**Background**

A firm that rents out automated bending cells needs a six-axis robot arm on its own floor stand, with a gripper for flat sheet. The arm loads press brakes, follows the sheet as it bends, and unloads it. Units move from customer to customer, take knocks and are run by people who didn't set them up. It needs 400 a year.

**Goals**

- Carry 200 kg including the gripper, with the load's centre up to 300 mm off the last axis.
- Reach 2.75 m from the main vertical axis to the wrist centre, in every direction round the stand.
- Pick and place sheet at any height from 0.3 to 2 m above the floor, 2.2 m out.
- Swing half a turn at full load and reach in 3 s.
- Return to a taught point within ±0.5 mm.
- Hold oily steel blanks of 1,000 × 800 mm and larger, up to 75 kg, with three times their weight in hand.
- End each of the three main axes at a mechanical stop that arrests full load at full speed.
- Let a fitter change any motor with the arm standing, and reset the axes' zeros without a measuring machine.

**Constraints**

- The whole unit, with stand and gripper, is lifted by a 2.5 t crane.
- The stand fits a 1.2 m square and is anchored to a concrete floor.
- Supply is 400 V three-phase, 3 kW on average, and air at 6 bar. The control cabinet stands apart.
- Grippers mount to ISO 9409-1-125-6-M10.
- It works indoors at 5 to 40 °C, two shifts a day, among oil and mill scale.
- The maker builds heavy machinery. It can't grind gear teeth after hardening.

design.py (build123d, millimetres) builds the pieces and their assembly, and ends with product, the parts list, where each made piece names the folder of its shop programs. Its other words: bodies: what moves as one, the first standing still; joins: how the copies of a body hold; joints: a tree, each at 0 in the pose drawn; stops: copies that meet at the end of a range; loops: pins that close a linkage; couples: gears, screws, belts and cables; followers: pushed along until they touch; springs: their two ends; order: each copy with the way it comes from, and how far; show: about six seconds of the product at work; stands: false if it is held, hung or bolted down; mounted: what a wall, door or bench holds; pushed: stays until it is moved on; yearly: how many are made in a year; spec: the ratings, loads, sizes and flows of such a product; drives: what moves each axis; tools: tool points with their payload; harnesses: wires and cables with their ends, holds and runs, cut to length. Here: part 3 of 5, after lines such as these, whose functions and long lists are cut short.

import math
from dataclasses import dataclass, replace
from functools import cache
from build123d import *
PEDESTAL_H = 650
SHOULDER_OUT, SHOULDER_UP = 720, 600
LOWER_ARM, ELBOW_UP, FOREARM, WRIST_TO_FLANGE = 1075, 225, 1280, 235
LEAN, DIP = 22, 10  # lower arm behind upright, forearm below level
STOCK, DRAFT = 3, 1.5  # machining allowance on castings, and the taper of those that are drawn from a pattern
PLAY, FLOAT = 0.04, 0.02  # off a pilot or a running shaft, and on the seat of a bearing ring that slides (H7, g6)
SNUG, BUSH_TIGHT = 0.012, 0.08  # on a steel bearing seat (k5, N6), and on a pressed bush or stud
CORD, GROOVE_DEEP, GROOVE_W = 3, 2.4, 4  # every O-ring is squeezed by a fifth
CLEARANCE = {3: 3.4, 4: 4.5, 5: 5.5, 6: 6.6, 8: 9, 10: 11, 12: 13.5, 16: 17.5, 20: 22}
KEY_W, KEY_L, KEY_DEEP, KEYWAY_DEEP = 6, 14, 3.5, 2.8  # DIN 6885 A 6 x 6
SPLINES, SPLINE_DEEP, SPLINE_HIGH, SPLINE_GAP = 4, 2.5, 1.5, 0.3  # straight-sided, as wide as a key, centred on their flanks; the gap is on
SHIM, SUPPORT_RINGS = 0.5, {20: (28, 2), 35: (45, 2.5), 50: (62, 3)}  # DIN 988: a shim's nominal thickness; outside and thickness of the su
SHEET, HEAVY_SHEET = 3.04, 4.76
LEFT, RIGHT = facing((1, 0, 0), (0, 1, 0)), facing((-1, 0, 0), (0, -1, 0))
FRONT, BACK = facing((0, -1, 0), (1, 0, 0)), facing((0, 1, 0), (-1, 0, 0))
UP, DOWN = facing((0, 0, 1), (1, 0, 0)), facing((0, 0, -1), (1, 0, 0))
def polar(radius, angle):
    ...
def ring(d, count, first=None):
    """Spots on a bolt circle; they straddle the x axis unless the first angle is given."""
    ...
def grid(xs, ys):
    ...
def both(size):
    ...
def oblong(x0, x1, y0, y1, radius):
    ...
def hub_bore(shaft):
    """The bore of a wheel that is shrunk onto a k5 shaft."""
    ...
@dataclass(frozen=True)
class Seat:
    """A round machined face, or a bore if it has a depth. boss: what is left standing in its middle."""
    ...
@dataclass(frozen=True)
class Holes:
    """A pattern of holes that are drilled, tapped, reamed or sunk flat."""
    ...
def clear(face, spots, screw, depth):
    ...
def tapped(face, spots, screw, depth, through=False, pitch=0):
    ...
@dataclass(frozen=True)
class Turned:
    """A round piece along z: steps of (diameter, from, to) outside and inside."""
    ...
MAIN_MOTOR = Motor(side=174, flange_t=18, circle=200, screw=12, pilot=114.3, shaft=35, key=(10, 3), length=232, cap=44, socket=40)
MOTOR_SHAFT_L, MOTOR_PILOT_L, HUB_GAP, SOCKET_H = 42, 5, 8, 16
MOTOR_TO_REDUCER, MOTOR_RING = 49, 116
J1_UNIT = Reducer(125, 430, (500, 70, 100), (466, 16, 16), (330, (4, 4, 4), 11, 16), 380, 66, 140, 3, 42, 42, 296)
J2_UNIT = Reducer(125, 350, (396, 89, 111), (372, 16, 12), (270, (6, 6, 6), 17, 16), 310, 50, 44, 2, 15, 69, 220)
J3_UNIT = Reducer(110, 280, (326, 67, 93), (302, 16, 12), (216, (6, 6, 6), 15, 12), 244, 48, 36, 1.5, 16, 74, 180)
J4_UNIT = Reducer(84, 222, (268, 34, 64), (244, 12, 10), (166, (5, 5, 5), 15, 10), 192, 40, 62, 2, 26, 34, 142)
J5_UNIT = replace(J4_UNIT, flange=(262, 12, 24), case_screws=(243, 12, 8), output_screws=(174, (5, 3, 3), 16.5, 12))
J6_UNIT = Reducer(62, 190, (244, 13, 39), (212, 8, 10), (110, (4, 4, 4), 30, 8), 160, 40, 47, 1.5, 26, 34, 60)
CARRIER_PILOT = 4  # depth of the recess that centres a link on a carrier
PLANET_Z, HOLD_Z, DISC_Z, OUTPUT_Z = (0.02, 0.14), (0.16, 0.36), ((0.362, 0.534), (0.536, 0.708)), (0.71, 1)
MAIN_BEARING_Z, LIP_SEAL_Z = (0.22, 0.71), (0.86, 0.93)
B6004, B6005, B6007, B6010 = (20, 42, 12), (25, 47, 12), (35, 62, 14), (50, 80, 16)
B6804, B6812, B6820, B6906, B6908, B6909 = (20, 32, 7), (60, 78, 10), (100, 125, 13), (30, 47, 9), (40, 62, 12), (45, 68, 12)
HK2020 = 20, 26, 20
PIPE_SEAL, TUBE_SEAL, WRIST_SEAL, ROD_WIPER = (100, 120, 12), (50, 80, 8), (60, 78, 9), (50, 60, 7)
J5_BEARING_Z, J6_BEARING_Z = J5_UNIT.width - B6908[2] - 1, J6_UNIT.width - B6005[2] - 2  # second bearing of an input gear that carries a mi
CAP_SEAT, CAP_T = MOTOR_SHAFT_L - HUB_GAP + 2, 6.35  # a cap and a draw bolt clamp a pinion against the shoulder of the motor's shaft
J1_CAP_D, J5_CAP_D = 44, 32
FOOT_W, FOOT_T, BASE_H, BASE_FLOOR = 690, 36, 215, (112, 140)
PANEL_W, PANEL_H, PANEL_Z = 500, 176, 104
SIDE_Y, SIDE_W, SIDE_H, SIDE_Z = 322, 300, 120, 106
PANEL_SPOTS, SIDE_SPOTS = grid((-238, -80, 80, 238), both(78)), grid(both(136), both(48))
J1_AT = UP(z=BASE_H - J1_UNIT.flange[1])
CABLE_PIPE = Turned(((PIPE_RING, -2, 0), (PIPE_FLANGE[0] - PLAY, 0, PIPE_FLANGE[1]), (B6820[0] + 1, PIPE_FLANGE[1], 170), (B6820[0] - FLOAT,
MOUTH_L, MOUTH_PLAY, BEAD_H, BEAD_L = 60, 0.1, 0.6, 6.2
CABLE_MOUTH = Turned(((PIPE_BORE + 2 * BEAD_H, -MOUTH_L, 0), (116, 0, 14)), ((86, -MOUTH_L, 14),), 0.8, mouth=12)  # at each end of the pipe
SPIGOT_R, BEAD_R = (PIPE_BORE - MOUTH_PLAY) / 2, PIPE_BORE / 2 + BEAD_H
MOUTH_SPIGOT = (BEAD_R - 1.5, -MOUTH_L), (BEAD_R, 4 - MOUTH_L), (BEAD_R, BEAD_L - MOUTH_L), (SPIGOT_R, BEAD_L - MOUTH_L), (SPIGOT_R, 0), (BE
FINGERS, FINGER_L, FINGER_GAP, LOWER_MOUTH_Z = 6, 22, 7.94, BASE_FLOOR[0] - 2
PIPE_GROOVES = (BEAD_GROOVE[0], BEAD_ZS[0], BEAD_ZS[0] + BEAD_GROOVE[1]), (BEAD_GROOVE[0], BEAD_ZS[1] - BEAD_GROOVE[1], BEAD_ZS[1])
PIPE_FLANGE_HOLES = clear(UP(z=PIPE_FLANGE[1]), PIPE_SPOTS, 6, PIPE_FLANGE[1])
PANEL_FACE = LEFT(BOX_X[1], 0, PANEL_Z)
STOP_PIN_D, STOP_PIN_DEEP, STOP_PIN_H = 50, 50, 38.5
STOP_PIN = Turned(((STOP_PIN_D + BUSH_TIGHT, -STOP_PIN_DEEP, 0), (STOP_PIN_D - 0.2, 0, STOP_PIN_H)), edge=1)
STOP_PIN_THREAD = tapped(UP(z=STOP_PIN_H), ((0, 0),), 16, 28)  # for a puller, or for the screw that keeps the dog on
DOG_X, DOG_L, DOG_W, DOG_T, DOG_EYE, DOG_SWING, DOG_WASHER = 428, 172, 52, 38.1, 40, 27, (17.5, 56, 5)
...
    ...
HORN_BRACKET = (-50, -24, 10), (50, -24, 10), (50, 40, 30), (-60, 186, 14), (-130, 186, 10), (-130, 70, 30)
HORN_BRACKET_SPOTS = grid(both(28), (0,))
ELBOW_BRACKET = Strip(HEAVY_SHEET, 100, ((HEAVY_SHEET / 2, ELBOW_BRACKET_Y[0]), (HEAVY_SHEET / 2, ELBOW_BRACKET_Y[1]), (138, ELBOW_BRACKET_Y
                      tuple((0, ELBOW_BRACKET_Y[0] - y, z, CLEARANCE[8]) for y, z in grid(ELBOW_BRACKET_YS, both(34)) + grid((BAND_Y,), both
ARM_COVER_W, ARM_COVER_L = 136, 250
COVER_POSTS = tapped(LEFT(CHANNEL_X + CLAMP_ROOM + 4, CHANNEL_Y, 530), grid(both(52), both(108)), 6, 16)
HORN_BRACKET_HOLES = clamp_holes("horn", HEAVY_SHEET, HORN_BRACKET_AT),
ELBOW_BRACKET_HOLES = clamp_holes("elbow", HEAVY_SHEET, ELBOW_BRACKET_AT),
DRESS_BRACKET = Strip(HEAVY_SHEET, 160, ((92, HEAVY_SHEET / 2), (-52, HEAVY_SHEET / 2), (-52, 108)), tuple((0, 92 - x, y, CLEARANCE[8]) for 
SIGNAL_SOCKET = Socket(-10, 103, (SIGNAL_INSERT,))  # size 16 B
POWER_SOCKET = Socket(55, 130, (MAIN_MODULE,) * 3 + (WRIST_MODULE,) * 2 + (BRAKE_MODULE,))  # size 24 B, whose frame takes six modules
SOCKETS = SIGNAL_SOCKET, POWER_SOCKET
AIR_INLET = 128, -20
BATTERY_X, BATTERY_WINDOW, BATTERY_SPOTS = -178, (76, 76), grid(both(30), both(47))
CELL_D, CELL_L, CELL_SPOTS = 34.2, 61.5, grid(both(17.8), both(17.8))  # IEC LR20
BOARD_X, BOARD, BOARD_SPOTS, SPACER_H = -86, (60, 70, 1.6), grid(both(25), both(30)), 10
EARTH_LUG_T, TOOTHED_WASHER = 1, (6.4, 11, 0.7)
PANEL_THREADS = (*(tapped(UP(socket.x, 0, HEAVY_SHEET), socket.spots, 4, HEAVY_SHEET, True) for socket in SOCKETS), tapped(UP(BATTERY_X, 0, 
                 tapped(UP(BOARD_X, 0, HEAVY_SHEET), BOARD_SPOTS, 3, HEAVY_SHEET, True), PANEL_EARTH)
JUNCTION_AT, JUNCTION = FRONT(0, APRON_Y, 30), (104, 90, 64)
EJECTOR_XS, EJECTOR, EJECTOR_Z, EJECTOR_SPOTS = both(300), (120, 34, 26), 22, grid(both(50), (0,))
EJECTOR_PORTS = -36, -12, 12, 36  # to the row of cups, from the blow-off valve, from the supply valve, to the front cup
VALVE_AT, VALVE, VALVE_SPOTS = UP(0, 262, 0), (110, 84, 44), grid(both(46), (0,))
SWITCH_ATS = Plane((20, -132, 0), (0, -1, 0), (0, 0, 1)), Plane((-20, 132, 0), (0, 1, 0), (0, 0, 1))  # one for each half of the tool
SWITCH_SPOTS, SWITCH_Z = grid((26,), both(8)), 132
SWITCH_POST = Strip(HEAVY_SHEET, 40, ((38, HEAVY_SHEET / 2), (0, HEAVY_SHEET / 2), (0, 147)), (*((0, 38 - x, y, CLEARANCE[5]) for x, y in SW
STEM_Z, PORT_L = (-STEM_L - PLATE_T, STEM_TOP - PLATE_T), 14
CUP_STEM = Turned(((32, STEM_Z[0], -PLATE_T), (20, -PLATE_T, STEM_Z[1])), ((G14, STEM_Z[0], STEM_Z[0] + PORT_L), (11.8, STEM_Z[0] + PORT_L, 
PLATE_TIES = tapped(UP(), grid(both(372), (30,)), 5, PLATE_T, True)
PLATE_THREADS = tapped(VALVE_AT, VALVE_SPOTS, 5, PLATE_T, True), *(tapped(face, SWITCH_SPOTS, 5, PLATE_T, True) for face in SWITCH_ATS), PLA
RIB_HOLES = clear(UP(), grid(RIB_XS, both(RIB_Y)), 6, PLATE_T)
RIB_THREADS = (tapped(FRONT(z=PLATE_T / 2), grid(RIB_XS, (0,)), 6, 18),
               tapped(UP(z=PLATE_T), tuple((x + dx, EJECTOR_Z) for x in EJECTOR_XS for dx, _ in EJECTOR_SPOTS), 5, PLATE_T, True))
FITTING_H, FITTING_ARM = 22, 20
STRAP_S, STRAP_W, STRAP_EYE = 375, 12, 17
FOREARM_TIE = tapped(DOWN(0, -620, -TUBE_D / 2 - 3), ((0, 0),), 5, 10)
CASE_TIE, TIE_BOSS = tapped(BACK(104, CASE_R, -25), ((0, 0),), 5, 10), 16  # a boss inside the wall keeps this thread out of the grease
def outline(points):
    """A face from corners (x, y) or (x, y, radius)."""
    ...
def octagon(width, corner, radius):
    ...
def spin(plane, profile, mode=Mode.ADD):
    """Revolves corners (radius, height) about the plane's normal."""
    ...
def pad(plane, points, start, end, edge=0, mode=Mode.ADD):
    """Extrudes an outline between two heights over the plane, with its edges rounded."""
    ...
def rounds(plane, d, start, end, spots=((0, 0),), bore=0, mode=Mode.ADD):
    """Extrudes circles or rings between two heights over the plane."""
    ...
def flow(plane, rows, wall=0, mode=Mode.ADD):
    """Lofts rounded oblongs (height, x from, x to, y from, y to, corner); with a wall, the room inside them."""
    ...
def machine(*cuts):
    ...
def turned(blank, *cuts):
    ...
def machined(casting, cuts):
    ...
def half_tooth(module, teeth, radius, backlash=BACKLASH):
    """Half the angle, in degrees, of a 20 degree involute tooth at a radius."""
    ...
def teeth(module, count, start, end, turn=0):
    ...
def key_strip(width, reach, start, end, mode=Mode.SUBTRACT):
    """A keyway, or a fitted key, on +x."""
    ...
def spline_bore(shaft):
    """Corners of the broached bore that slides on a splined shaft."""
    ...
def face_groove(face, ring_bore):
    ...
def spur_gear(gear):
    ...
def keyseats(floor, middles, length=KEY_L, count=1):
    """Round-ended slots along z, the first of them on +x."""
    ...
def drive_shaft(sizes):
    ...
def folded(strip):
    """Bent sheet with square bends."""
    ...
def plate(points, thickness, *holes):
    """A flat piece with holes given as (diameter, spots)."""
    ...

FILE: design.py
@cache
def forearm_casting():
    root, end, r = GEARBOX_S[1], J4_SEAT_S + STOCK, TUBE_D / 2
    start, pilot = root - SPIGOT_L - STOCK, J4_UNIT.pilot / 2 - STOCK
    with BuildPart() as forearm:
        spin(FRONT(), ((0, start), (ROOT_PILOT / 2 + STOCK, start), (ROOT_PILOT / 2 + STOCK, root - STOCK), (ROOT_D / 2, root - STOCK), (ROOT_D / 2, root + ROOT_T + STOCK, 5), (106, root + ROOT_T + STOCK, 10),
                       (97, root + 62, 60), (r, root + 112, 100), (r, end - 150, 50), (r + 18, end - 96, 40), (135, end - 50, 14), (135, end), (0, end)))
        pad(FOREARM_TIE.face, oblong(-11, 11, -22, 22, 6), -8, 0, 1.5)
        pad(ROOT_PAD.face, oblong(-16, 16, -30, 30, 10), -10, 0, 2)
        pad(UP(y=-SADDLE_S), oblong(-46, 46, -78, 78, 14), 50, SADDLE_H, 4)
        for port in (J4_NIPPLE, J4_DRAIN):
            rounds(port.face, 24, -14, 0)
        spin(FRONT(), ((0, start - 5), (37, start - 5), (37, root + 22), (90, root + 22, 10), (84, root + 58, 50), (r - 12, root + 108, 100), (r - 12, end - 146, 50), (r - 1, FRONT_WEB_S[0], 8), (37, FRONT_WEB_S[0]),
                       (37, FRONT_WEB_S[1]), (49, FRONT_WEB_S[1], 2), (52, FRONT_WEB_S[0] + 14, 4), (r + 4, FRONT_WEB_S[0] + 14, 8), (pilot, end - 52, 8), (pilot, end + 5), (0, end + 5)), Mode.SUBTRACT)
        spin(FRONT(), ((0, start - 5), (90, start - 5), (88, root + 6, 4), (51, root + 6, 4), (49, ROOT_BEARING_S - STOCK), (0, ROOT_BEARING_S - STOCK)), Mode.SUBTRACT)
        rounds(FRONT(), 16, ROOT_BEARING_S - STOCK, root + 10, RETAINER_SPOTS)
    return forearm.part


def make_forearm():
    return machined(forearm_casting(), (*FOREARM_CUTS, FOREARM_TIE))


@cache
def wrist_body_casting():
    side, rear, end = J5_FACE_X - CARRIER_PILOT, CARRIER_TO_WRIST + CARRIER_PILOT, BARREL_END + STOCK
    inner, front = J5_OUTPUT_HOLES.face.origin.X, J4_OUTPUT_HOLES.face.origin.Y
    with BuildPart() as body:
        flow(BACK(), NECK_ROWS)
        spin(LEFT(), ((0, side), (WRIST_FLANGE_R, side, 2), (WRIST_FLANGE_R - 2, inner, 10), (BARREL_R, inner, 10), (BARREL_R, 48, 2), (58, 52, 2), (58, end), (0, end)))
        spin(BACK(), ((0, front - STOCK), (WRIST_FLANGE_R - 10, front - STOCK, 7), (WRIST_FLANGE_R - 8, front + 12, 2), (WRIST_FLANGE_R + 2, front + 13, 4), (WRIST_FLANGE_R + 3, rear, 2), (0, rear)))
        pad(WRIST_NIPPLE.face, oblong(-16, 16, -16, 16, 8), -12, 0, 2)
        rounds(WRIST_DRAIN.face, 22, -10, 0)
        pad(BARREL_PAD, oblong(-20, 20, -14, 14, 5), -10, 0, 1.5)
        rounds(J5_OUTPUT_HOLES.face, 26, 0, 110, [spot for spot in J5_OUTPUT_HOLES.spots if spot[0] > BARREL_R], mode=Mode.SUBTRACT)  # flutes in the neck, for the two screws next to it
        spin(LEFT(), ((0, side - 5), (WRIST_ROOM_R, side - 5), (WRIST_ROOM_R, 44, 3), (35, 44), (35, end + 5), (0, end + 5)), Mode.SUBTRACT)
        spin(BACK(), ((0, 0), (WRIST_ROOM_R - 1, 0), (WRIST_ROOM_R, rear + 5), (0, rear + 5)), Mode.SUBTRACT)
    return body.part

def make_wrist_body():
    return machined(wrist_body_casting(), WRIST_CUTS + WRIST_FIXINGS)


@cache
def tilt_casting():
    (outer, inner), (sole, top), shaft = RING_X, SOLE_Z, CROSS_SHAFTS[1][1]
    with BuildPart() as tilt:
        spin(LEFT(), ((0, outer - STOCK), (RING_R, outer - STOCK), (RING_R - 1, inner, 6), (0, inner)))
        pad(LEFT(), ((-112, -60), (-80, sole + 4, 6), (80, sole + 4, 6), (112, -60)), outer + 6, inner - 2, 4)  # web under the ring
        pad(UP(), ((-128, -80, 8), (-70, -119, 12), (56, -119, 12), (119, -62, 8), (119, 62, 8), (56, 119, 12), (-70, 119, 12), (-128, 80, 8)), sole - STOCK, top, 2.5)
        pad(LEFT(), ((-92, top - 4), (92, top - 4), (44, -128, 20), (30, -116, 8), (-30, -116, 8), (-44, -128, 20)), inner - 10, 60)  # ridge
        spin(LEFT(z=shaft), ((0, DOME_X), (38, DOME_X, 28), (38, 64), (0, 64)))
        for port in (J6_NIPPLE, J6_DRAIN):
            rounds(port.face, 22, -10, 0)
        pad(LEFT(), ((-56, top - 4), (56, top - 4), (56, -86, 8), (26, -70, 12), (-26, -70, 12), (-56, -86, 8)), 58, CASE_X[0] + STOCK)
        rounds(LEFT(), J5_UNIT.pilot - 2 * STOCK, outer - 10, inner + 1, mode=Mode.SUBTRACT)
        spin(LEFT(z=shaft), ((0, -20), (30.5, -20, 20), (30.5, 34), (27, 38), (27, 90), (0, 90)), Mode.SUBTRACT)
        spin(UP(), ((0, sole - 10), (31, sole - 10), (29, shaft - 12, 3), (0, shaft - 12)), Mode.SUBTRACT)
        rounds(DOWN(z=sole), J6_UNIT.pilot - 2 * STOCK, STOCK - J6_UNIT.flange[1] - 1, 10, mode=Mode.SUBTRACT)
    return tilt.part


def make_tilt_housing():
    return machined(tilt_casting(), TILT_CUTS + TILT_FIXINGS)


def side_outline(r, bottom, corner):
    return (-r, bottom, corner), (r, bottom, corner), (r, r, r - 14), (-r, r, r - 14)


@cache
def side_case_casting():
    inner, outer = CASE_X
    with BuildPart() as case:
        pad(LEFT(), side_outline(CASE_R, SOLE_Z[1] + 2, 6), inner - STOCK, outer + STOCK)
        pad(LEFT(), side_outline(CASE_R - 12, SOLE_Z[1] + 8, 8), CASE_FLOOR, outer + 20, 3, Mode.SUBTRACT)
        rounds(LEFT(), 48, CASE_FLOOR - 1, CASE_FLOOR + 2, (*CROSS_SHAFTS, (0, -SIDE_PITCH)))
        tie = CASE_TIE.face.origin
        rounds(LEFT(), TIE_BOSS, CASE_FLOOR - 1, tie.X + TIE_BOSS / 2, ((tie.Y - CASE_TIE.depth, tie.Z),))
        for d, spot in zip((SLEEVE_SEAT, B6812[0]), CROSS_SHAFTS):
            spin(LEFT(0, *spot), ((0, SPIGOT_X - STOCK), (d / 2 + STOCK, SPIGOT_X - STOCK), (d / 2 + STOCK + 1, inner), (0, inner)))
        rounds(LEFT(), 36, 0, outer, CROSS_SHAFTS, mode=Mode.SUBTRACT)
    return case.part


def make_side_case():
    return machined(side_case_casting(), (*CASE_CUTS, CASE_TIE))


# ================================================================== gears and shafts
def make_centre_gear():
    return spur_gear(CENTRE_GEAR)


def make_j1_pinion():
    return spur_gear(J1_PINION)


def make_j4_pinion():
    return spur_gear(J4_PINION)


def make_j5_pinion():
    return spur_gear(J5_PINION)


def make_j6_pinion():
    return spur_gear(J6_PINION)


def make_j4_gear():
    return spur_gear(J4_GEAR)


def make_j5_gear():
    return spur_gear(J5_GEAR)


def make_j6_gear():
    return spur_gear(J6_GEAR)


@cache
def make_side_gear():
    return spur_gear(SIDE_GEAR)


def make_idler_gear():
    return spur_gear(IDLER)


def make_j4_drive_tube():
    return drive_shaft(J4_TUBE)


def make_j5_drive_tube():
    return drive_shaft(J5_TUBE)


def make_j6_drive_shaft():
    return drive_shaft(J6_SHAFT)


@cache
def make_cross_shaft():
    with BuildPart() as shaft:
        add(turned(CROSS_SHAFT))
        keyseats(B6004[0] / 2 - KEY_DEEP, CROSS_KEYS)
    return shaft.part


# ================================================================== turned and milled pieces
def make_cable_pipe():
    with BuildPart() as pipe:
        add(turned(CABLE_PIPE, PIPE_FLANGE_HOLES))
        for groove in PIPE_GROOVES:
            rounds(UP(), *groove, mode=Mode.SUBTRACT)
    return pipe.part


@cache
def make_cable_mouth():
    with BuildPart() as mouth:
        add(turned(CABLE_MOUTH))
        spin(UP(), (*MOUTH_SPIGOT, (BEAD_R + 1, -MOUTH_L)), Mode.SUBTRACT)
        with BuildSketch(UP(z=-MOUTH_L)):
            with PolarLocations(SPIGOT_R, FINGERS):
                Rectangle(2 * FINGER_GAP, FINGER_GAP)
        extrude(amount=FINGER_L, mode=Mode.SUBTRACT)
    return mouth.part


def make_seal_sleeve():
    return turned(SEAL_SLEEVE)


def make_pinion_nose():
    return turned(PINION_NOSE, *NOSE_CUTS)


@cache
def make_stop_pin():
    return turned(STOP_PIN, STOP_PIN_THREAD)


def make_quill():
    return turned(QUILL)


def make_idler_stud():
    return turned(IDLER_STUD)


def make_j5_cover():
    return turned(J5_COVER, J5_COVER_SEATS, J5_COVER_HOLES, J5_COVER_DRAIN)


def make_tool_flange():
    return turned(TOOL_FLANGE, *FLANGE_CUTS, FLANGE_ZERO)


def make_tool_adapter():
    return turned(ADAPTER, *ADAPTER_CUTS)


@cache
def make_cup_stem():
    return turned(CUP_STEM)


@cache
def make_trunnion_pin():
    return turned(TRUNNION_PIN, *TRUNNION_PIN_CUTS)


def make_rod_pin():
    return turned(ROD_PIN_BLANK, *ROD_PIN_CUTS)


@cache
def make_trunnion_bush():
    return turned(TRUNNION_BUSH)


def make_eye_bush():
    return turned(EYE_BUSH)


@cache
def make_rod_bush():
    return turned(ROD_BUSH)


def make_piston():
    return turned(PISTON, *PISTON_LOCK)


def make_balancer_rod():
    with BuildPart() as rod:
        rounds(UP(), ROD_THREAD, 0, ROD_L)
        rounds(UP(), ROD_D, *ROD_SHOULDERS)
    return rod.part


# ================================================================== sheet and plate
def make_can_lid():
    with BuildPart() as lid:
        rounds(UP(), CAN_LID_D, 0, SHEET, bore=5)  # the middle hole vents the can
        machine(clear(UP(z=SHEET), CAN_LID_SPOTS, 8, SHEET))
    return lid.part


def make_bearing_retainer():
    with BuildPart() as retainer:
        rounds(UP(), RETAINER_D, 0, HEAVY_SHEET, bore=RETAINER_BORE)
        machine(clear(UP(z=HEAVY_SHEET), RETAINER_SPOTS, 5, HEAVY_SHEET))
    return retainer.part


def pinion_cap(d):
    with BuildPart() as cap:
        rounds(UP(), d, 0, CAP_T, bore=CLEARANCE[8])
    return cap.part


def make_j1_pinion_cap():
    return pinion_cap(J1_CAP_D)


def make_j5_pinion_cap():
    return pinion_cap(J5_CAP_D)


def make_connector_panel():
    with BuildPart() as panel:
        add(plate(oblong(*both(PANEL_W / 2), *both(PANEL_H / 2), 10), HEAVY_SHEET, (CLEARANCE[6], PANEL_SPOTS), (20.5, (AIR_INLET,))))
        for x, (width, height) in (*((socket.x, socket.window) for socket in SOCKETS), (BATTERY_X, BATTERY_WINDOW)):
            pad(UP(x), oblong(*both(width / 2), *both(height / 2), 3), 0, HEAVY_SHEET, mode=Mode.SUBTRACT)
        machine(*PANEL_THREADS)
    return panel.part


@cache
def make_base_cover():
    return plate(oblong(*both(SIDE_W / 2), *both(SIDE_H / 2), 14), SHEET, (CLEARANCE[6], SIDE_SPOTS))


def make_arm_cover():
    return plate(oblong(*both(ARM_COVER_W / 2), *both(ARM_COVER_L / 2), 16), SHEET, (CLEARANCE[6], COVER_POSTS.spots))


def make_side_cover():
    return machined(plate(side_outline(CASE_R, SOLE_Z[0], 12), SIDE_COVER_T, (CLEARANCE[5], SIDE_COVER_SPOTS)), (SIDE_NIPPLE, SIDE_DRAIN))


def make_elbow_stop():
    length, width, thickness = ELBOW_STOP
    return plate(oblong(*both(length / 2), *both(width / 2), 8), thickness, *((holes.d, holes.spots) for holes in ELBOW_STOP_HOLES))


def make_stop_dog():
    """It points toward -x."""
    side, eye = DOG_W / 2, DOG_EYE
    half = (eye, eye, eye - 2), (-14, eye, 30), (-34, side, 16), (-DOG_L, side, 8)
    return plate((*half, *((x, -y, r) for x, y, r in half[::-1])), DOG_T, (STOP_PIN_D, ((0, 0),)))


def make_horn_bracket():
    return machined(plate(HORN_BRACKET, HEAVY_SHEET, (CLEARANCE[10], HORN_BRACKET_SPOTS)), HORN_BRACKET_HOLES)


def make_elbow_bracket():
    return machined(folded(ELBOW_BRACKET), ELBOW_BRACKET_HOLES)


def make_dress_bracket():
    return folded(DRESS_BRACKET)


@cache
def make_switch_post():
    return folded(SWITCH_POST)


@cache
def make_trunk_clamp():
    return folded(saddle())


def liner_way(reach, mode):
    """The bore of a liner with its rounded mouths, and the slit by which it is opened round the bundle."""
    r, end, middle = LINER_BORE / 2, CLAMP_W / 2 + LINER_EAR, FRONT(z=(CLAMP_ROOM + LINER_SLIT) / 2)
    half = (0, reach), (r + 3, reach), (r + 3, end), (r, end, 3)
    spin(middle, (*half, *((x, -y, *rest) for x, y, *rest in half[::-1])), mode)
    pad(middle, [corner[:2] for corner in oblong(0, CLAMP_ROOM / 2 + 2 * LINER_EAR, *both(LINER_SLIT / 2), 0)], -reach, reach, mode=mode)


@cache
def make_clamp_liner():
    """Drawn as moulded: the strap presses on its top and shuts its slit."""
    side, top = CLAMP_ROOM / 2 + 0.3, CLAMP_ROOM + LINER_SLIT
    with BuildPart() as liner:
        pad(FRONT(), ((-side, 0), (side, 0), (side, top, 4), (-side, top, 4)), *both(CLAMP_W / 2))
        side, top = side + LINER_EAR, top + LINER_EAR
        for face in (FRONT(), BACK()):
            pad(face, ((-side, 0), (side, 0), (side - 0.5, top, 6), (0.5 - side, top, 6)), CLAMP_W / 2, CLAMP_W / 2 + LINER_EAR)
        liner_way(CLAMP_W, Mode.SUBTRACT)
    return liner.part


def make_tool_plate():
    """Its top face is z = 0."""
    x, y = PLATE_L / 2, PLATE_W / 2
    front = (-x, -y, 50), (-200, -y, 110), (-70, -PLATE_WAIST, 110), (70, -PLATE_WAIST, 110), (200, -y, 110), (x, -y, 50)
    with BuildPart() as tool:
        pad(UP(), (*front, (x, y, 10), (-x, y, 10)), -PLATE_T, 0)
        machine(clear(UP(), ADAPTER_SPOTS, 10, PLATE_T), Holes(UP(), CUPS, 20.5, PLATE_T), Holes(UP(), ((0, 0),), 146, PLATE_T), RIB_HOLES, *PLATE_THREADS)
    return tool.part


@cache
def make_tool_rib():
    x = RIB_L / 2
    return machined(plate(((-x, 0), (x, 0), (x, RIB_H, 20), (-x, RIB_H, 20)), PLATE_T), RIB_THREADS)


# ================================================================== bought: servo motors; z = 0 is the flange's face
def motor_layers(motor):
    """From and to along z: front bearing, stator, rear bearing, brake."""
    length = motor.length
    return (-20, -4), (-0.64 * length, -28), (-0.64 * length - 24, -0.64 * length - 8), (4 - length, -0.64 * length - 30)


@cache
def make_motor_frame(motor):
    front, stator, rear, brake = motor_layers(motor)
    room, seat, shaft = motor.side / 2 - 9, motor.shaft, motor.shaft / 2 + 4.5
    with BuildPart() as frame:
        pad(UP(), octagon(motor.side, 6, 3), -motor.flange_t, 0)
        pad(UP(), octagon(motor.side - 1, 0.296 * motor.side, 5), -motor.length, -motor.flange_t)
        for z in stator:  # seams between the stator's stack and the end shields
            with BuildSketch(UP(z=z)):
                add(outline(octagon(motor.side + 2, 0.296 * motor.side, 5)))
                add(outline(octagon(motor.side - 3, 0.296 * motor.side, 5)), mode=Mode.SUBTRACT)
            extrude(amount=1.5, mode=Mode.SUBTRACT)
        rounds(UP(), motor.pilot - PLAY, 0, MOTOR_PILOT_L)
        rounds(BACK(z=-0.72 * motor.length), motor.socket + 5, room, motor.side / 2 + SOCKET_H)  # socket for power and brake
        spin(UP(), ((0, 10), (shaft, 10), (shaft, front[1]), (seat, front[1]), (seat, front[0]), (room, front[0]), (room, rear[1] + 2), (seat - 3, rear[1] + 2), (seat - 3, rear[1]),
                    (seat, rear[1]), (seat, rear[0]), (seat - 3, rear[0]), (seat - 3, rear[0] - 2), (room, rear[0] - 2), (room, -motor.length), (0, -motor.length)), Mode.SUBTRACT)
        face_groove(UP(), MOTOR_RING)
        machine(clear(UP(), ring(motor.circle, 4), motor.screw, motor.flange_t))
    return frame.part


@cache
def make_motor_stator(motor):
    start, end = motor_layers(motor)[1]
    return turned(Turned(((motor.side - 34, start, start + 14), (motor.side - 18, start + 14, end - 14), (motor.side - 34, end - 14, end)), ((0.56 * motor.side, start, end),), 2))


@cache
def make_motor_rotor(motor):
    start, end = motor_layers(motor)[1]
    with BuildPart() as rotor:
        add(turned(Turned(((12, -motor.length - 18, 2 - motor.length), (motor.shaft - PLAY, 2 - motor.length, start + 12), (0.56 * motor.side - 2, start + 12, end - 12),
                           (motor.shaft - PLAY, end - 12, 1), (motor.shaft + 8, 1, HUB_GAP), (motor.shaft + SNUG, HUB_GAP, MOTOR_SHAFT_L)))))
        key_strip(motor.key[0] - PLAY, motor.shaft / 2 + motor.key[1], HUB_GAP + 2, MOTOR_SHAFT_L - 2, Mode.ADD)
        machine(tapped(UP(z=MOTOR_SHAFT_L), ((0, 0),), 8, 22))
    return rotor.part


@cache
def make_motor_bearing(motor):
    return turned(Turned(((2 * motor.shaft, 0, 16),), ((motor.shaft, 0, 16),)))


@cache
def make_motor_brake(motor):
    """Coil body, sprung armature, friction disc and end plate."""
    start, end = motor_layers(motor)[3]
    d = motor.side - 18
    return turned(Turned(((d, start, end - 16), (d - 10, end - 16, end - 10), (d - 30, end - 10, end - 5), (d - 10, end - 5, end)), ((motor.shaft + 0.4, start, end),)))


@cache
def make_motor_encoder(motor):
    end = -motor.length
    return turned(Turned(((66, end - 30, end - 4), (motor.side - 12, end - 4, end)), ((0, end - 30, end - 20), (12.2, end - 20, end))))

@cache
def make_motor_cap(motor):
    end = -motor.length
    with BuildPart() as cap:
        pad(UP(), octagon(motor.side - 2, 0.296 * motor.side, 10), end - 14, end, 3)
        spin(UP(), ((0, end - 6), (50, end - 6), (44, end - motor.cap, 8), (0, end - motor.cap)))
        pad(UP(), oblong(-18, 18, 20, motor.side / 2 - 2, 5), end - 38, end - 6, 3)
        rounds(UP(), 7, end - 17, end - 13, ring(motor.side - 14, 4))  # heads of its four screws
        rounds(UP(), 3, end - 17, end - 15, ring(motor.side - 14, 4), mode=Mode.SUBTRACT)
        rounds(BACK(z=end - motor.cap / 2), 18, 40, motor.side / 2 + SOCKET_H)  # M12 socket: encoder
        spin(UP(), ((0, end), (motor.side / 2 - 6, end), (motor.side / 2 - 6, end - 9), (42, end - 9), (39, end - motor.cap + 4), (0, end - motor.cap + 4)), Mode.SUBTRACT)
    return cap.part


# ================================================================== bought: cycloidal reducers
def layer(unit, parts):
    return tuple(round(unit.width * part, 1) for part in parts)


def reducer_sizes(unit):
    """Radius of the pin circle, and diameters of a pin, a crank's journal and its eccentric."""
    r = unit.pin_circle / 2
    return r, round(3.2 * r / unit.pins), round(0.2 * r), round(0.28 * r)


def posts(unit, start, end, room, mode):
    """The carrier's three posts, or with room round them the windows that they pass through."""
    r = unit.pin_circle / 2
    with BuildSketch(Plane.XY.offset(start)) as pattern:
        with PolarLocations(0.66 * r, 3):
            RectangleRounded(0.34 * r + 2 * room, 0.5 * r + 2 * room, 0.14 * r + room)
    extrude(pattern.sketch, end - start, mode=mode)


@cache
def make_reducer_case(unit, turn):
    r, pin, _, _ = reducer_sizes(unit)
    (d, start, end), (low, high, top) = unit.flange, layer(unit, (HOLD_Z[1], OUTPUT_Z[0], LIP_SEAL_Z[1]))
    with BuildPart() as case:
        add(turned(Turned(((unit.pilot - PLAY, 0, start), (d, start, end), (unit.pilot - PLAY, end, top)), ((2.16 * r, 0, low), (2 * r, low, high), (2.16 * r, high, top)))))
        rounds(UP(z=unit.case_ring[1]), unit.seat, *both(GROOVE_W / 2), bore=unit.seat - 2 * GROOVE_DEEP, mode=Mode.SUBTRACT)
        rounds(UP(), pin, low + 0.6, high - 0.6, ring(2 * r, unit.pins, 0))
        machine(clear(UP(z=end).rotated((0, 0, turn)), unit.case_spots, unit.case_screws[2], end - start))
    return case.part


@cache
def make_reducer_carrier(unit):
    r, _, journal, _ = reducer_sizes(unit)
    hold, output = layer(unit, HOLD_Z), layer(unit, OUTPUT_Z)
    with BuildPart() as carrier:
        posts(unit, hold[1], output[0], 0, Mode.ADD)
        lips = (unit.bore - 4, hold[0], hold[0] + 0.9), (unit.bore, hold[0] + 0.9, hold[1] - 0.9), (unit.bore - 4, hold[1] - 0.9, hold[1])  # they keep the input gear's bearing
        add(turned(Turned(((2 * r - PLAY, *hold),), lips, 0.3)))
        add(turned(Turned(((2 * r - PLAY, *output),), ((unit.bore, *output),))))
        rounds(UP(), journal, hold[0], unit.width - 3, unit.cranks, mode=Mode.SUBTRACT)
        face_groove(UP(z=unit.width), unit.face_ring)
        machine(tapped(UP(z=unit.width), unit.output_spots, unit.output_screws[3], unit.width - output[0] - 1))
    return carrier.part


@cache
def make_reducer_disc(unit, which):
    """A cycloid with one lobe fewer than there are pins; the second disc swings against the first."""
    r, pin, _, eccentric = reducer_sizes(unit)
    n, throw, (start, end) = unit.pins, unit.throw * (-1) ** which, layer(unit, DISC_Z[which])

    def flank(step):
        t = 2 * math.pi * step / (8 * (n - 1))
        middle = Vector(r * math.cos(t) - throw * math.cos(n * t), r * math.sin(t) - throw * math.sin(n * t))
        normal = Vector(r * math.cos(t) - n * throw * math.cos(n * t), r * math.sin(t) - n * throw * math.sin(n * t))
        return middle - normal.normalized() * (pin / 2 + 0.25)

    with BuildPart() as disc:
        with BuildSketch(Plane.XY.offset(start)):
            add(Face(Wire([Edge.make_three_point_arc(flank(k), flank(k + 1), flank(k + 2)) for k in range(1, 8 * (n - 1), 2)])))
        extrude(amount=end - start, dir=(0, 0, 1))
        rounds(UP(), unit.bore + 2 * unit.throw, start, end, mode=Mode.SUBTRACT)
        rounds(UP(), eccentric, start, end, unit.cranks, mode=Mode.SUBTRACT)
        posts(unit, start, end, unit.throw + 0.6, Mode.SUBTRACT)
    return disc.part


@cache
def make_reducer_crank(unit):
    """Planet wheel, two journals and two eccentrics, each drawn with its rollers."""
    _, _, journal, eccentric = reducer_sizes(unit)
    with BuildPart() as crank:
        teeth(unit.module, unit.planet, *layer(unit, PLANET_Z), 180 * (1 + unit.sun) / unit.planet)
        rounds(UP(), journal - 2 * PLAY, layer(unit, PLANET_Z)[1], unit.width - 3.2)
        for side, parts in zip((1, -1), DISC_Z):
            rounds(UP(), eccentric - 2 * PLAY, *layer(unit, parts), ((side * unit.throw, 0),))
    return crank.part


@cache
def make_reducer_bearing(unit):
    """One of the two angular contact bearings that carry the joint."""
    width = layer(unit, HOLD_Z)[1] - layer(unit, MAIN_BEARING_Z)[0]
    return turned(Turned(((1.08 * unit.pin_circle, 0, width),), ((unit.pin_circle + PLAY, 0, width),)))


def make_reducer_seal(unit):
    start, end = layer(unit, LIP_SEAL_Z)
    return make_seal((unit.pin_circle, 1.08 * unit.pin_circle, end - start), 0)


def input_journal(unit):
    """The end of an input gear that runs in the carrier, drawn with its bearing."""
    start, end = layer(unit, HOLD_Z)
    rounds(UP(), unit.module * (unit.sun - 2.6), layer(unit, PLANET_Z)[1], start + 1)
    rounds(UP(), unit.bore - 2 * PLAY, start + 1, end - 1)


def make_socket_input(unit, bore, reach, floor, keyway, through):
    """An input gear whose hub takes a keyed shaft or, without a keyway, a splined one."""
    with BuildPart() as gear:
        teeth(unit.module, unit.sun, -1, layer(unit, PLANET_Z)[1])
        input_journal(unit)
        rounds(UP(), bore + 20, -reach, -1)
        if keyway:
            rounds(UP(), bore, -reach, -floor, mode=Mode.SUBTRACT)
            key_strip(*keyway, -reach, -floor)
        else:
            rounds(UP(), bore - 2 * SPLINE_HIGH, -reach, -floor, mode=Mode.SUBTRACT)
            pad(UP(), spline_bore(bore), -reach, -floor, mode=Mode.SUBTRACT)
        rounds(UP(), through, -reach, unit.width, mode=Mode.SUBTRACT)
    return gear.part


def make_shaft_input(unit, d, start, end, key_at, bore=0, steps=()):
    """An input gear on a sleeve with a fitted key, or on a shaft with a keyseat and with steps for its shoulders and its bearing."""
    with BuildPart() as gear:
        teeth(unit.module, unit.sun, *layer(unit, PLANET_Z))
        input_journal(unit)
        for step in ((d + SNUG, start, end), *steps):
            rounds(UP(), *step)
        if steps:
            keyseats(d / 2 - KEY_DEEP, (key_at,))
        else:
            key_strip(KEY_W - PLAY, d / 2 + KEY_W - KEY_DEEP, key_at - KEY_L / 2, key_at + KEY_L / 2, Mode.ADD)
            rounds(UP(), bore, 0, end, mode=Mode.SUBTRACT)
    return gear.part


def make_j1_input_gear():
    top = CENTRE_GEAR_Z + CENTRE_GEAR.end - B6820[2] - 1 - J1_AT.origin.Z
    return make_shaft_input(J1_UNIT, SLEEVE_D, layer(J1_UNIT, PLANET_Z)[1], top, top - 12, B6820[0] + 4)


def make_j2_input_gear(unit=J2_UNIT):
    return make_socket_input(unit, MAIN_MOTOR.shaft + PLAY, MOTOR_TO_REDUCER - HUB_GAP, MOTOR_TO_REDUCER - MOTOR_SHAFT_L, J1_PINION.keyway, CLEARANCE[8])


def make_j3_input_gear():
    return make_j2_input_gear(J3_UNIT)


def make_j4_input_gear():
    return make_socket_input(J4_UNIT, J4_TUBE.spline[0], 28, J4_S - J4_TUBE.end - 2, (), J4_TUBE.bore)


def make_j5_input_gear():
    end = -LARGE_MITRE[4] - J5_AT.origin.X
    return make_shaft_input(J5_UNIT, LARGE_MITRE[3], 4, end, end - 10, steps=((46, 20, J5_BEARING_Z), (B6908[0] + SNUG, J5_BEARING_Z, -LARGE_MITRE[5] - J5_AT.origin.X)))


def make_j6_input_gear():
    start = J6_AT.origin.Z - CROSS_SHAFTS[1][1] + SMALL_MITRE[4]
    steps = (30, start + SMALL_MITRE[5] - SMALL_MITRE[4], J6_BEARING_Z), (B6005[0] + SNUG, J6_BEARING_Z, J6_BEARING_Z + B6005[2])
    return make_shaft_input(J6_UNIT, SMALL_MITRE[3], start, 4, start + 10, steps=steps)


# ================================================================== bought: small parts
@cache
def make_mitre_gear(sizes):
    """A straight mitre gear with its apex at the origin."""
    count, face, hub, bore, start, end = sizes
    cone = MITRE_MODULE * count / math.sqrt(2)
    small = 1 - face / cone

    def on_back(height, scale=1):
        return (cone + height) * scale / math.sqrt(2), (cone - height) * scale / math.sqrt(2)

    def gap(scale):
        virtual, flank = count * math.sqrt(2), []
        for height in (-1.25, -0.6, 0, 0.6, 1.3):
            along, across = polar(cone + height * MITRE_MODULE, 180 / virtual - half_tooth(MITRE_MODULE, virtual, cone + height * MITRE_MODULE))
            x, z = on_back(along - cone, scale)
            flank.append((x, across * scale, z))
        return Wire.make_polygon(flank + [(x, -y, z) for x, y, z in flank[::-1]])

    toe, heel = on_back(-2 * MITRE_MODULE, small), on_back(-2 * MITRE_MODULE)
    with BuildPart() as gear:
        spin(UP(), ((0, toe[1]), toe, on_back(MITRE_MODULE, small), on_back(MITRE_MODULE), heel, (heel[0] - 4, end - 2), (hub / 2, end - 2), (hub / 2, end - SHIM), (0, end - SHIM)))
        with PolarLocations(0, count, 180 / count):
            add(Solid.make_loft([gap(small - 0.05), gap(1.05)], ruled=True), mode=Mode.SUBTRACT)
        rounds(UP(), hub_bore(bore), 0, end, mode=Mode.SUBTRACT)
        key_strip(KEY_W, bore / 2 + KEYWAY_DEEP, 0, end)
        if sizes == LARGE_MITRE:
            rounds(UP(), B6004[1] - SNUG, 0, start - 1, mode=Mode.SUBTRACT)
    return gear.part


@cache
def make_inner_ring(bearing):
    bore, outside, width = bearing
    land, race = (bore + part * (outside - bore) for part in (0.32, 0.22))
    return turned(Turned(((land, 0, 0.3 * width), (race, 0.3 * width, 0.7 * width), (land, 0.7 * width, width)), ((bore, 0, width),), 0.3))


@cache
def make_outer_ring(bearing):
    """With the balls, which run in the inner ring's race, and the seals, which stand back from its faces."""
    bore, outside, width = bearing
    land, seal, balls = (bore + part * (outside - bore) + 0.1 for part in (0.68, 0.32, 0.22))
    near, far = 0.3 * width + PLAY, 0.7 * width - PLAY
    return turned(Turned(((outside, 0, width),), ((land, 0, 0.6), (seal, 0.6, near), (balls, near, far), (seal, far, width - 0.6), (land, width - 0.6, width)), 0.3))


def make_needle_bearing():
    """A drawn cup with its needles, which run on the shaft."""
    bore, outside, width = HK2020
    return turned(Turned(((outside, 0, width),), ((bore + 1, 0, 1), (bore + PLAY, 1, width - 1), (bore + 1, width - 1, width)), 0.2))


@cache
def make_seal(sizes, oversize=0.2):
    r, outside, width = sizes[0] / 2, (sizes[1] + oversize) / 2, sizes[2]
    with BuildPart() as seal:
        spin(UP(), ((outside, 0), (outside, width), (r + 1, width), (r, 0.3 * width), (r + 1.2, 0.2 * width), (r + 2.4, width - 1.4), (outside - 1.4, width - 1.4), (outside - 1.4, 0)))
    return seal.part


@cache
def make_o_ring(bore):
    with BuildPart() as o_ring:
        Torus((bore + CORD) / 2, CORD / 2)
    return o_ring.part


@cache
def make_key():
    with BuildPart() as key:
        with BuildSketch():
            SlotOverall(KEY_L, KEY_W, rotation=90)
        extrude(amount=KEY_W)
    return key.part


def coil(sizes):
    with BuildPart() as spring:
        rounds(UP(), sizes[0], 0, sizes[4], bore=sizes[0] - 2 * sizes[1])
    return spring.part


def make_outer_spring():
    return coil(OUTER_SPRING)


def make_inner_spring():
    return coil(INNER_SPRING)


def hexagon(across, start, end, mode=Mode.ADD):
    pad(UP(), ring(across / math.cos(math.pi / 6), 6, 0), start, end, mode=mode)


@cache
def make_screw(d, length):
    """ISO 4762."""
    head, key = {3: (5.5, 2.5), 4: (7, 3), 5: (8.5, 4), 6: (10, 5), 8: (13, 6), 10: (16, 8), 12: (18, 10), 16: (24, 14), 20: (30, 17)}[d]
    with BuildPart() as screw:
        add(turned(Turned(((d, -length, 0), (head, 0, d)), edge=0.06 * d)))
        hexagon(key, 0.45 * d, d, Mode.SUBTRACT)
    return screw.part


@cache
def make_thin_nut():
    """ISO 4035 M20 x 1.5."""
    with BuildPart() as nut:
        hexagon(30, 0, 10)
        rounds(UP(), 20, 0, 10, mode=Mode.SUBTRACT)
    return nut.part


@cache
def make_clamp_nut():
    """ISO 4032 M6."""
    with BuildPart() as nut:
        hexagon(10, 0, 5.2)
        rounds(UP(), 6, 0, 5.2, mode=Mode.SUBTRACT)
    return nut.part


@cache
def make_set_screw():
    """ISO 4026 M8 x 8."""
    with BuildPart() as screw:
        add(turned(Turned(((8, -8, 0),), edge=0.6)))
        hexagon(4, -3, 0, Mode.SUBTRACT)
    return screw.part


@cache
def make_seal_washer():
    return turned(Turned(((14, 0, 1),), ((8.7, 0, 1),), 0.1))


@cache
def make_hub_plug():
    """DIN 908, M20 x 1.5."""
    with BuildPart() as plug:
        add(turned(Turned(((20, -14, 0), (25, 0, 4)))))
        hexagon(10, -3.5, 4, Mode.SUBTRACT)
    return plug.part


@cache
def make_washer(bore, outside, thickness):
    with BuildPart() as washer:
        rounds(UP(), outside, 0, thickness, bore=bore)
    return washer.part


@cache
def make_toothed_washer():
    """DIN 6797 A, pressed flat."""
    bore, outside, thickness = TOOTHED_WASHER
    with BuildPart() as washer:
        rounds(UP(), outside, 0, thickness, bore=bore)
        rounds(UP(), 2.2, 0, thickness, ring(outside, 8), mode=Mode.SUBTRACT)
    return washer.part


def make_thrust_washer():
    return make_washer(B6906[0] + 0.1, 35, 1.8)


def make_shim(bore):
    return make_washer(bore + 0.1, SUPPORT_RINGS[bore][0], SHIM)


def make_support_ring(bore):
    return make_washer(bore + 0.1, *SUPPORT_RINGS[bore])


def make_dowel(d=10, length=24):
    return turned(Turned(((d, 0, length),)))


@cache
def make_grease_nipple():
    """DIN 71412 A, M10 x 1."""
    with BuildPart() as nipple:
        spin(UP(), ((0, -5.5), (5, -5.5), (5, 3), (2.4, 5), (2.4, 7), (3.25, 8.5), (2.2, 10.5), (0, 10.5)))
        hexagon(11, 0, 3)
    return nipple.part


@cache
def make_drain_plug():
    """DIN 908, M10 x 1."""
    with BuildPart() as plug:
        add(turned(Turned(((10, -8, 0), (14, 0, 3)))))
        hexagon(5, -2, 3, Mode.SUBTRACT)
    return plug.part


@cache
def make_buffer(buffer):
    length, width, height, screw, back = buffer
    spots = buffer_threads(UP(), buffer).spots
    with BuildPart() as block:
        pad(UP(), oblong(*both(length / 2), *both(width / 2), 5), 0, height, 1.5)
        machine(clear(UP(z=back), spots, screw, back), Seat(UP(z=height), 1.8 * screw, height - back, spots=spots))
    return block.part


def bulkhead_socket(sizes):
    screws, frame = sizes.screws_apart / 2, oblong(*both(sizes.frame[0]), *both(sizes.frame[1]), 4)
    with BuildPart() as socket:
        pad(UP(), oblong(*both(22), *both(screws + 5.5), 4), 0, 4)
        pad(UP(), oblong(*both(21), *both(screws - 5.5), 6), 4, 28)
        pad(UP(), frame, -16, 0)
        pad(UP(), frame, 12, 28, mode=Mode.SUBTRACT)
        y = -sum(insert.length for insert in sizes.inserts) / 2
        for insert in sizes.inserts:
            middle = UP(0, y + insert.length / 2)
            pad(middle, oblong(*both(sizes.frame[0] - 1), *both(insert.length / 2 - 0.5), 1), 12, 14)
            rounds(middle, insert.pin, 14, 24, insert.spots)
            y += insert.length
        machine(clear(UP(z=4), sizes.spots, 4, 4))
    return socket.part


def make_panel_socket():
    return bulkhead_socket(SIGNAL_SOCKET)


def make_power_socket():
    return bulkhead_socket(POWER_SOCKET)


def make_air_inlet():
    with BuildPart() as inlet:
        hexagon(26, 0, 8)
        rounds(UP(), 20, -22, 20)
        rounds(UP(), 8, -22, 20, mode=Mode.SUBTRACT)
    return inlet.part


def make_battery_box():
    with BuildPart() as box:
        pad(UP(), oblong(-42, 42, -54, 54, 6), 0, 4)
        pad(UP(), oblong(-37.5, 37.5, -37.5, 37.5, 12), -40, CELL_L - 37)
        rounds(UP(), CELL_D + 0.4, -37, CELL_L, CELL_SPOTS, mode=Mode.SUBTRACT)
        machine(clear(UP(z=4), BATTERY_SPOTS, 4, 4), tapped(UP(z=CELL_L - 37), ((0, 0),), 4, 12))
    return box.part


def make_battery_lid():
    return plate(oblong(-37.5, 37.5, -37.5, 37.5, 12), 4, (CLEARANCE[4], ((0, 0),)))


@cache
def make_cell():
    return turned(Turned(((CELL_D, 0, CELL_L - 1.5), (9, CELL_L - 1.5, CELL_L))))


def make_backup_board():
    width, height, thickness = BOARD
    return plate(oblong(*both(width / 2), *both(height / 2), 3), thickness, (3.2, BOARD_SPOTS))


@cache
def make_spacer():
    return turned(Turned(((6, 0, SPACER_H),), ((3.2, 0, SPACER_H),), 0.2))


def make_strap():
    """A band round the forearm, with an eye under it for the tool line."""
    eye = ((0, -(TUBE_D + STRAP_EYE) / 2 - 2),)
    with BuildPart() as strap:
        rounds(UP(), TUBE_D + 3, *both(STRAP_W / 2), bore=TUBE_D)
        rounds(UP(), STRAP_EYE + 2.6, *both(STRAP_W / 2), eye, STRAP_EYE - 0.2)
    return strap.part


@cache
def make_tie_mount():
    """A foot with two bridges; the line lies on them along y."""
    with BuildPart() as mount:
        pad(UP(), oblong(-7, 7, -18, 18, 2), 0, 10)
        for side in (-1, 1):
            pad(LEFT(y=side * 11), oblong(-4, 4, 2, 7, 0.5), -8, 8, mode=Mode.SUBTRACT)
        machine(Seat(UP(z=10), 10, 7), clear(UP(z=3), ((0, 0),), 5, 3))
    return mount.part


def make_junction_box():
    with BuildPart() as box:
        pad(UP(), oblong(-78, 78, -14, 14, 6), 0, 5)
        pad(UP(), oblong(*both(JUNCTION[0] / 2), -JUNCTION[1] + 30, 30, 10), 0, JUNCTION[2], 4)
        machine(clear(UP(z=5), grid(both(66), (0,)), 8, 5))
    return box.part


@cache
def make_cup():
    """A bellows cup with one and a half folds on a G1/4 spigot; z = 0 is its shoulder."""
    r = CUP_D / 2
    with BuildPart() as cup:
        spin(UP(), ((3, 9), (G14 / 2, 9), (G14 / 2, 0), (26, 0, 3), (r - 10, -24, 2), (r - 24, -36, 2), (r, 3 - CUP_H), (r, -CUP_H), (r - 3, -CUP_H), (r - 29, -36), (r - 16, -24), (24, -7), (3, -7)))
    return cup.part


@cache
def make_fitting(tee):
    """A G1/4 push-in elbow or tee for 8 mm tube; its arms lie along x."""
    with BuildPart() as fitting:
        rounds(UP(), G14, -8, FITTING_H)
        hexagon(17, 0, 7)
        rounds(LEFT(z=FITTING_H), 15, -FITTING_ARM if tee else -8, FITTING_ARM)
        rounds(UP(), 6, -8, FITTING_H, mode=Mode.SUBTRACT)
        rounds(LEFT(z=FITTING_H), 8, -FITTING_ARM if tee else -4, FITTING_ARM, mode=Mode.SUBTRACT)
    return fitting.part


@cache
def make_ejector():
    length, height, depth = EJECTOR
    with BuildPart() as ejector:
        pad(UP(), oblong(*both(length / 2), *both(height / 2), 4), 0, depth, 1.5)
        rounds(BACK(0, height / 2, depth / 2), 14, 0, 8, grid(EJECTOR_PORTS, (0,)), bore=8)
        rounds(LEFT(z=depth + 6), 20, -36, 36)  # silencer
        machine(clear(UP(z=depth), EJECTOR_SPOTS, 5, depth))
    return ejector.part


def make_valve():
    length, width, height = VALVE
    with BuildPart() as valve:
        pad(UP(), oblong(*both(length / 2), *both(width / 2), 4), 0, 8)
        pad(UP(), oblong(*both(length / 2 - 18), *both(width / 2), 4), 8, height)
        machine(clear(UP(z=8), VALVE_SPOTS, 5, 8))
    return valve.part


@cache
def make_vacuum_switch():
    with BuildPart() as switch:
        pad(UP(), oblong(-16, 16, -16, 16, 3), 0, 28, 1.5)
        pad(UP(), oblong(-11, 11, -6, 10, 1), 27, 28, mode=Mode.SUBTRACT)
        machine(tapped(DOWN(), grid(both(10), (0,)), 3, 8))
    return switch.part


# ================================================================== where everything stands
STAND = Pos(0, 0, PEDESTAL_H)
SHOULDER = STAND * Pos(0, -SHOULDER_OUT, SHOULDER_UP)
ARM = SHOULDER * Rot(-LEAN, 0, 0)
ELBOW = ARM * Pos(0, 0, LOWER_ARM) * Rot(LEAN + DIP, 0, 0)
FORE = ELBOW * Pos(0, 0, ELBOW_UP)
WRIST = FORE * Pos(0, -FOREARM, 0)
TILT = WRIST * Rot(-DIP, 0, 0)
TOOL = TILT * Pos(0, 0, -WRIST_TO_FLANGE - ADAPTER_H)


def on(frame, plane, lift=0, turn=0):
    return frame * plane.location * Pos(0, 0, lift) * Rot(0, 0, turn)


def over(frame, holes, lift=0):
    """A place over each hole of a pattern."""
    return [on(frame, holes.face, lift) * Pos(*spot) for spot in holes.spots]


def spread(place, spots, lift=0):
    return [place * Pos(*spot, lift) for spot in spots]


def xyz(frame, x=0, y=0, z=0):
    return [round(v, 3) for v in (frame * Pos(x, y, z)).position]


def way(frame, x=0, y=0, z=1):
    return [round(v, 6) for v in ((frame * Pos(x, y, z)).position - frame.position).normalized()]


def meshing(gear, turn, mate, x, y):
    """How far a mate that lies toward x, y is turned to mesh with a gear that is turned so far."""
    toward = math.degrees(math.atan2(y, x))
    return toward + 180 + 180 / mate.teeth - (turn - toward) * gear.teeth / mate.teeth


ROD_PIN_AT = on(ARM, LEFT(BALANCER_X, *ROD_PIN))
TRUNNION = STAND * Pos(BALANCER_X, TRUNNION_Y, TRUNNION_Z)
ROD_LINE = ROD_PIN_AT.position - TRUNNION.position
BALANCER = TRUNNION * Rot(math.degrees(math.atan2(-ROD_LINE.Y, ROD_LINE.Z)), 0, 0)
EYE = on(BALANCER, Plane((0, 0, ROD_LINE.length), (0, 0, 1), (1, 0, 0)))
SPRING_SEAT = BALANCER * Pos(0, 0, CAN_Z[1] - SPRING_L)
FRONT_WALL = BALANCER * Pos(0, 0, CAN_Z[1])
PANEL = on(STAND, PANEL_FACE)
DOG = STAND * Pos(DOG_X, 0, BASE_H)
STOP_PINS = over(STAND, BASE_PIN) + over(STAND, TURRET_PIN)
FLANGE = on(TILT, J6_AT, J6_UNIT.width)
J5_COVER_AT = on(TILT, RIGHT(J5_AT.origin.X + J5_UNIT.flange[1]))
SIDE_COVER_AT = on(TILT, LEFT(CASE_X[1]))
BOARD_AT = on(PANEL, DOWN(BOARD_X), SPACER_H)
SWITCHES = [on(on(TOOL, face), LEFT(HEAVY_SHEET / 2, 0, SWITCH_Z)) for face in SWITCH_ATS]
RIBS = [on(TOOL, FRONT(y=y + PLATE_T / 2)) for y in both(RIB_Y)]
EJECTORS = [RIBS[0] * Pos(x, EJECTOR_Z, PLATE_T) for x in EJECTOR_XS]
ELBOW_FITTINGS = {cup: TOOL * Pos(*cup, STEM_Z[1]) * Rot(0, 0, turn) for cup, turn in zip(FRONT_CUPS + OUTER_CUPS[::2], (200, -20, 90, 90))}
TEE_FITTINGS = {cup: TOOL * Pos(*cup, STEM_Z[1]) * Rot(0, 0, 90) for cup in CUPS if cup not in ELBOW_FITTINGS}

TIE_MOUNTS = over(TOOL, PLATE_TIES) + over(TILT, CASE_TIE) + over(FORE, FOREARM_TIE)

# Reducers: the unit, and where its carrier stands
UNITS = {"J1": (J1_UNIT, on(STAND, J1_AT)), "J2": (J2_UNIT, on(ARM, LEFT(J2_X))), "J3": (J3_UNIT, on(ARM, LEFT(J3_X, 0, LOWER_ARM))),
         "J4": (J4_UNIT, on(WRIST, J4_AT)), "J5": (J5_UNIT, on(WRIST, J5_AT)), "J6": (J6_UNIT, on(TILT, J6_AT))}
CASE_TURN = {"J2": LEAN, "J3": LEAN + DIP, "J5": -DIP}


def in_unit(axis, x=0, y=0, z=0):
    return UNITS[axis][1] * Pos(x, y, z)


def case(axis):
    return in_unit(axis) * make_reducer_case(UNITS[axis][0], CASE_TURN.get(axis, 0))


def carrier(axis):
    return in_unit(axis) * make_reducer_carrier(UNITS[axis][0])


def disc(axis, which):
    return in_unit(axis, UNITS[axis][0].throw * (-1) ** which) * make_reducer_disc(UNITS[axis][0], which)


def cranks(axis):
    return [in_unit(axis, *spot) * make_reducer_crank(UNITS[axis][0]) for spot in UNITS[axis][0].cranks]


def main_bearings(axis):
    return [in_unit(axis, z=z) * make_reducer_bearing(UNITS[axis][0]) for z in layer(UNITS[axis][0], MAIN_BEARING_Z)]


def lip_seal(axis):
    return in_unit(axis, z=layer(UNITS[axis][0], LIP_SEAL_Z)[0]) * make_reducer_seal(UNITS[axis][0])


def case_screws(axis):
    return spread(in_unit(axis) * Rot(0, 0, CASE_TURN.get(axis, 0)), UNITS[axis][0].case_spots, UNITS[axis][0].flange[2])


# The wrist's gear trains, each wheel turned so that it meshes with the one before
LOWER_TURN = 180 / SMALL_MITRE[0]

IDLER_TURN = meshing(SIDE_GEAR, LOWER_TURN, IDLER, 0, 1)
UPPER_TURN = meshing(IDLER, IDLER_TURN, SIDE_GEAR, 0, 1)
SHAFT_TURN = {"J4": -90, "J5": 180 / LARGE_MITRE[0], "J6": UPPER_TURN - DIP + LOWER_TURN}
SHAFTS = {axis: on(FORE, FRONT(), turn=turn) for axis, turn in SHAFT_TURN.items()}
CROSS = [on(TILT, LEFT(0, *spot), turn=turn) for spot, turn in zip(CROSS_SHAFTS, (UPPER_TURN, LOWER_TURN))]
IDLER_AT = on(TILT, LEFT(CASE_FLOOR, 0, -SIDE_PITCH), turn=IDLER_TURN)
WHEELS = {"J4": J4_GEAR, "J5": J5_GEAR, "J6": J6_GEAR}
AT_APEX = Pos(0, 0, FOREARM) * Rot(180, 0, 0)
KEYS = [on(shaft, LEFT(d / 2 - KEY_DEEP, 0, z)) for shaft, d, keys in ((SHAFTS["J4"], B6010[0], J4_TUBE.keys), (SHAFTS["J5"], B6007[0], J5_TUBE.keys), (SHAFTS["J6"], B6004[0], J6_SHAFT.keys),
                                                                      (CROSS[0], B6004[0], CROSS_KEYS), (CROSS[1], B6004[0], CROSS_KEYS)) for z in keys]
LARGE_MITRES, SMALL_MITRES = (SHAFTS["J5"] * AT_APEX, on(WRIST, RIGHT())), (SHAFTS["J6"] * AT_APEX, *CROSS, on(TILT, DOWN(0, *CROSS_SHAFTS[1])))
SMALL_SHIMS = [place * Pos(0, 0, SMALL_MITRE[5] - SHIM) for place in SMALL_MITRES] + [place * Pos(0, 0, CROSS_SHOULDERS[1]) for place in CROSS]
KEYS += [on(places[-1], LEFT(sizes[3] / 2 - KEY_DEEP, 0, sizes[4] + 10)) for places, sizes in ((LARGE_MITRES, LARGE_MITRE), (SMALL_MITRES, SMALL_MITRE))]

# Motors, J1 to J3 and J4 to J6; the sockets lie on each frame's +y
MAIN_MOTORS = [on(STAND, DOWN(*J1_MOTOR_FACE.origin)), on(STAND, LEFT(*J2_MOTOR_FACE.origin), turn=180), on(ELBOW, LEFT(*J3_MOTOR_FACE.origin), turn=-90)]
MAIN_ROTORS = [MAIN_MOTORS[0] * Rot(0, 0, 180 / J1_PINION.teeth), in_unit("J2", z=-MOTOR_TO_REDUCER), in_unit("J3", z=-MOTOR_TO_REDUCER)]
WRIST_MOTORS = [on(ELBOW, FRONT(*face.origin), turn=turn) for face, turn in zip(WRIST_MOTOR_FACES.values(), (180, 90, 90))]
WRIST_ROTORS = [on(ELBOW, FRONT(*face.origin), turn=meshing(WHEELS[axis], SHAFT_TURN[axis], J4_PINION, *WRIST_MOTOR_SPOTS[axis])) for axis, face in WRIST_MOTOR_FACES.items()]
ON_SHAFT = Pos(0, 0, HUB_GAP)
J1_CAP_AT, J5_CAP_AT, NOSE_AT = (rotor * ON_SHAFT * Pos(0, 0, z) for rotor, z in ((MAIN_ROTORS[0], CAP_SEAT), (WRIST_ROTORS[1], CAP_SEAT), (WRIST_ROTORS[0], J4_PINION.end)))


def motor_bearings(places, motor):
    front, _, rear, _ = motor_layers(motor)
    return [place * Pos(0, 0, z) * make_motor_bearing(motor) for place in places for z in (front[0], rear[0])]


# Ball bearings, all with C3 clearance: the place, and the piece that takes the inner and the outer ring
BEARINGS = {
    "6004": (B6004, 69, [(SHAFTS["J6"] * Pos(0, 0, J6_SEAT_S), "J6 drive shaft-1", "Large mitre gear-1"),
                         *((CROSS[k] * Pos(0, 0, x), f"Cross shaft-{k + 1}", "Side case-1") for k in range(2) for x in CROSS_BEARING_XS),
                         (IDLER_AT * Pos(0, 0, 7), "Idler stud-1", "Idler gear-1")]),
    "6005": (B6005, 78, [(in_unit("J6", z=J6_BEARING_Z), "J6 input gear-1", "J6 carrier-1")]),
    "6007": (B6007, 155, [(SHAFTS["J5"] * Pos(0, 0, J5_SEAT_S), "J5 drive tube-1", "Quill-1")]),
    "6010": (B6010, 260, [(SHAFTS["J4"] * Pos(0, 0, s), "J4 drive tube-1", "Forearm-1") for s in (ROOT_BEARING_S, FRONT_BEARING_S)]),
    "6804": (B6804, 18, [(NOSE_AT * Pos(0, 0, NOSE_Z), "Pinion nose-1", "Elbow housing-1")]),
    "6812": (B6812, 103, [(on(WRIST, LEFT(BARREL_END - WRIST_SEAL[2] - B6812[2] - 2)), "Seal sleeve-1", "Wrist body-1")]),
    "6820": (B6820, 310, [(STAND * Pos(0, 0, CENTRE_GEAR_Z + CENTRE_GEAR.end - B6820[2]), "Cable pipe-1", "Centre gear-1")]),
    "6906": (B6906, 49, [(SHAFTS["J6"] * Pos(0, 0, GEAR_ROOM_S[0] - B6906[2]), "J6 gear-1", "Elbow housing-1"), (SHAFTS["J6"] * Pos(0, 0, J5_GEAR_S), "J6 gear-1", "J5 gear-1")]),
    "6908": (B6908, 112, [(in_unit("J5", z=J5_BEARING_Z), "J5 input gear-1", "J5 carrier-1")]),
    "6909": (B6909, 130, [(SHAFTS["J5"] * Pos(0, 0, J4_GEAR_S + k * B6909[2]), "J5 gear-1", "J4 gear-1") for k in range(2)]),
}
SEALED = "6004", "6007", "6010", "6906", "6909"  # these part the grease rooms from one another and from the hollow shafts
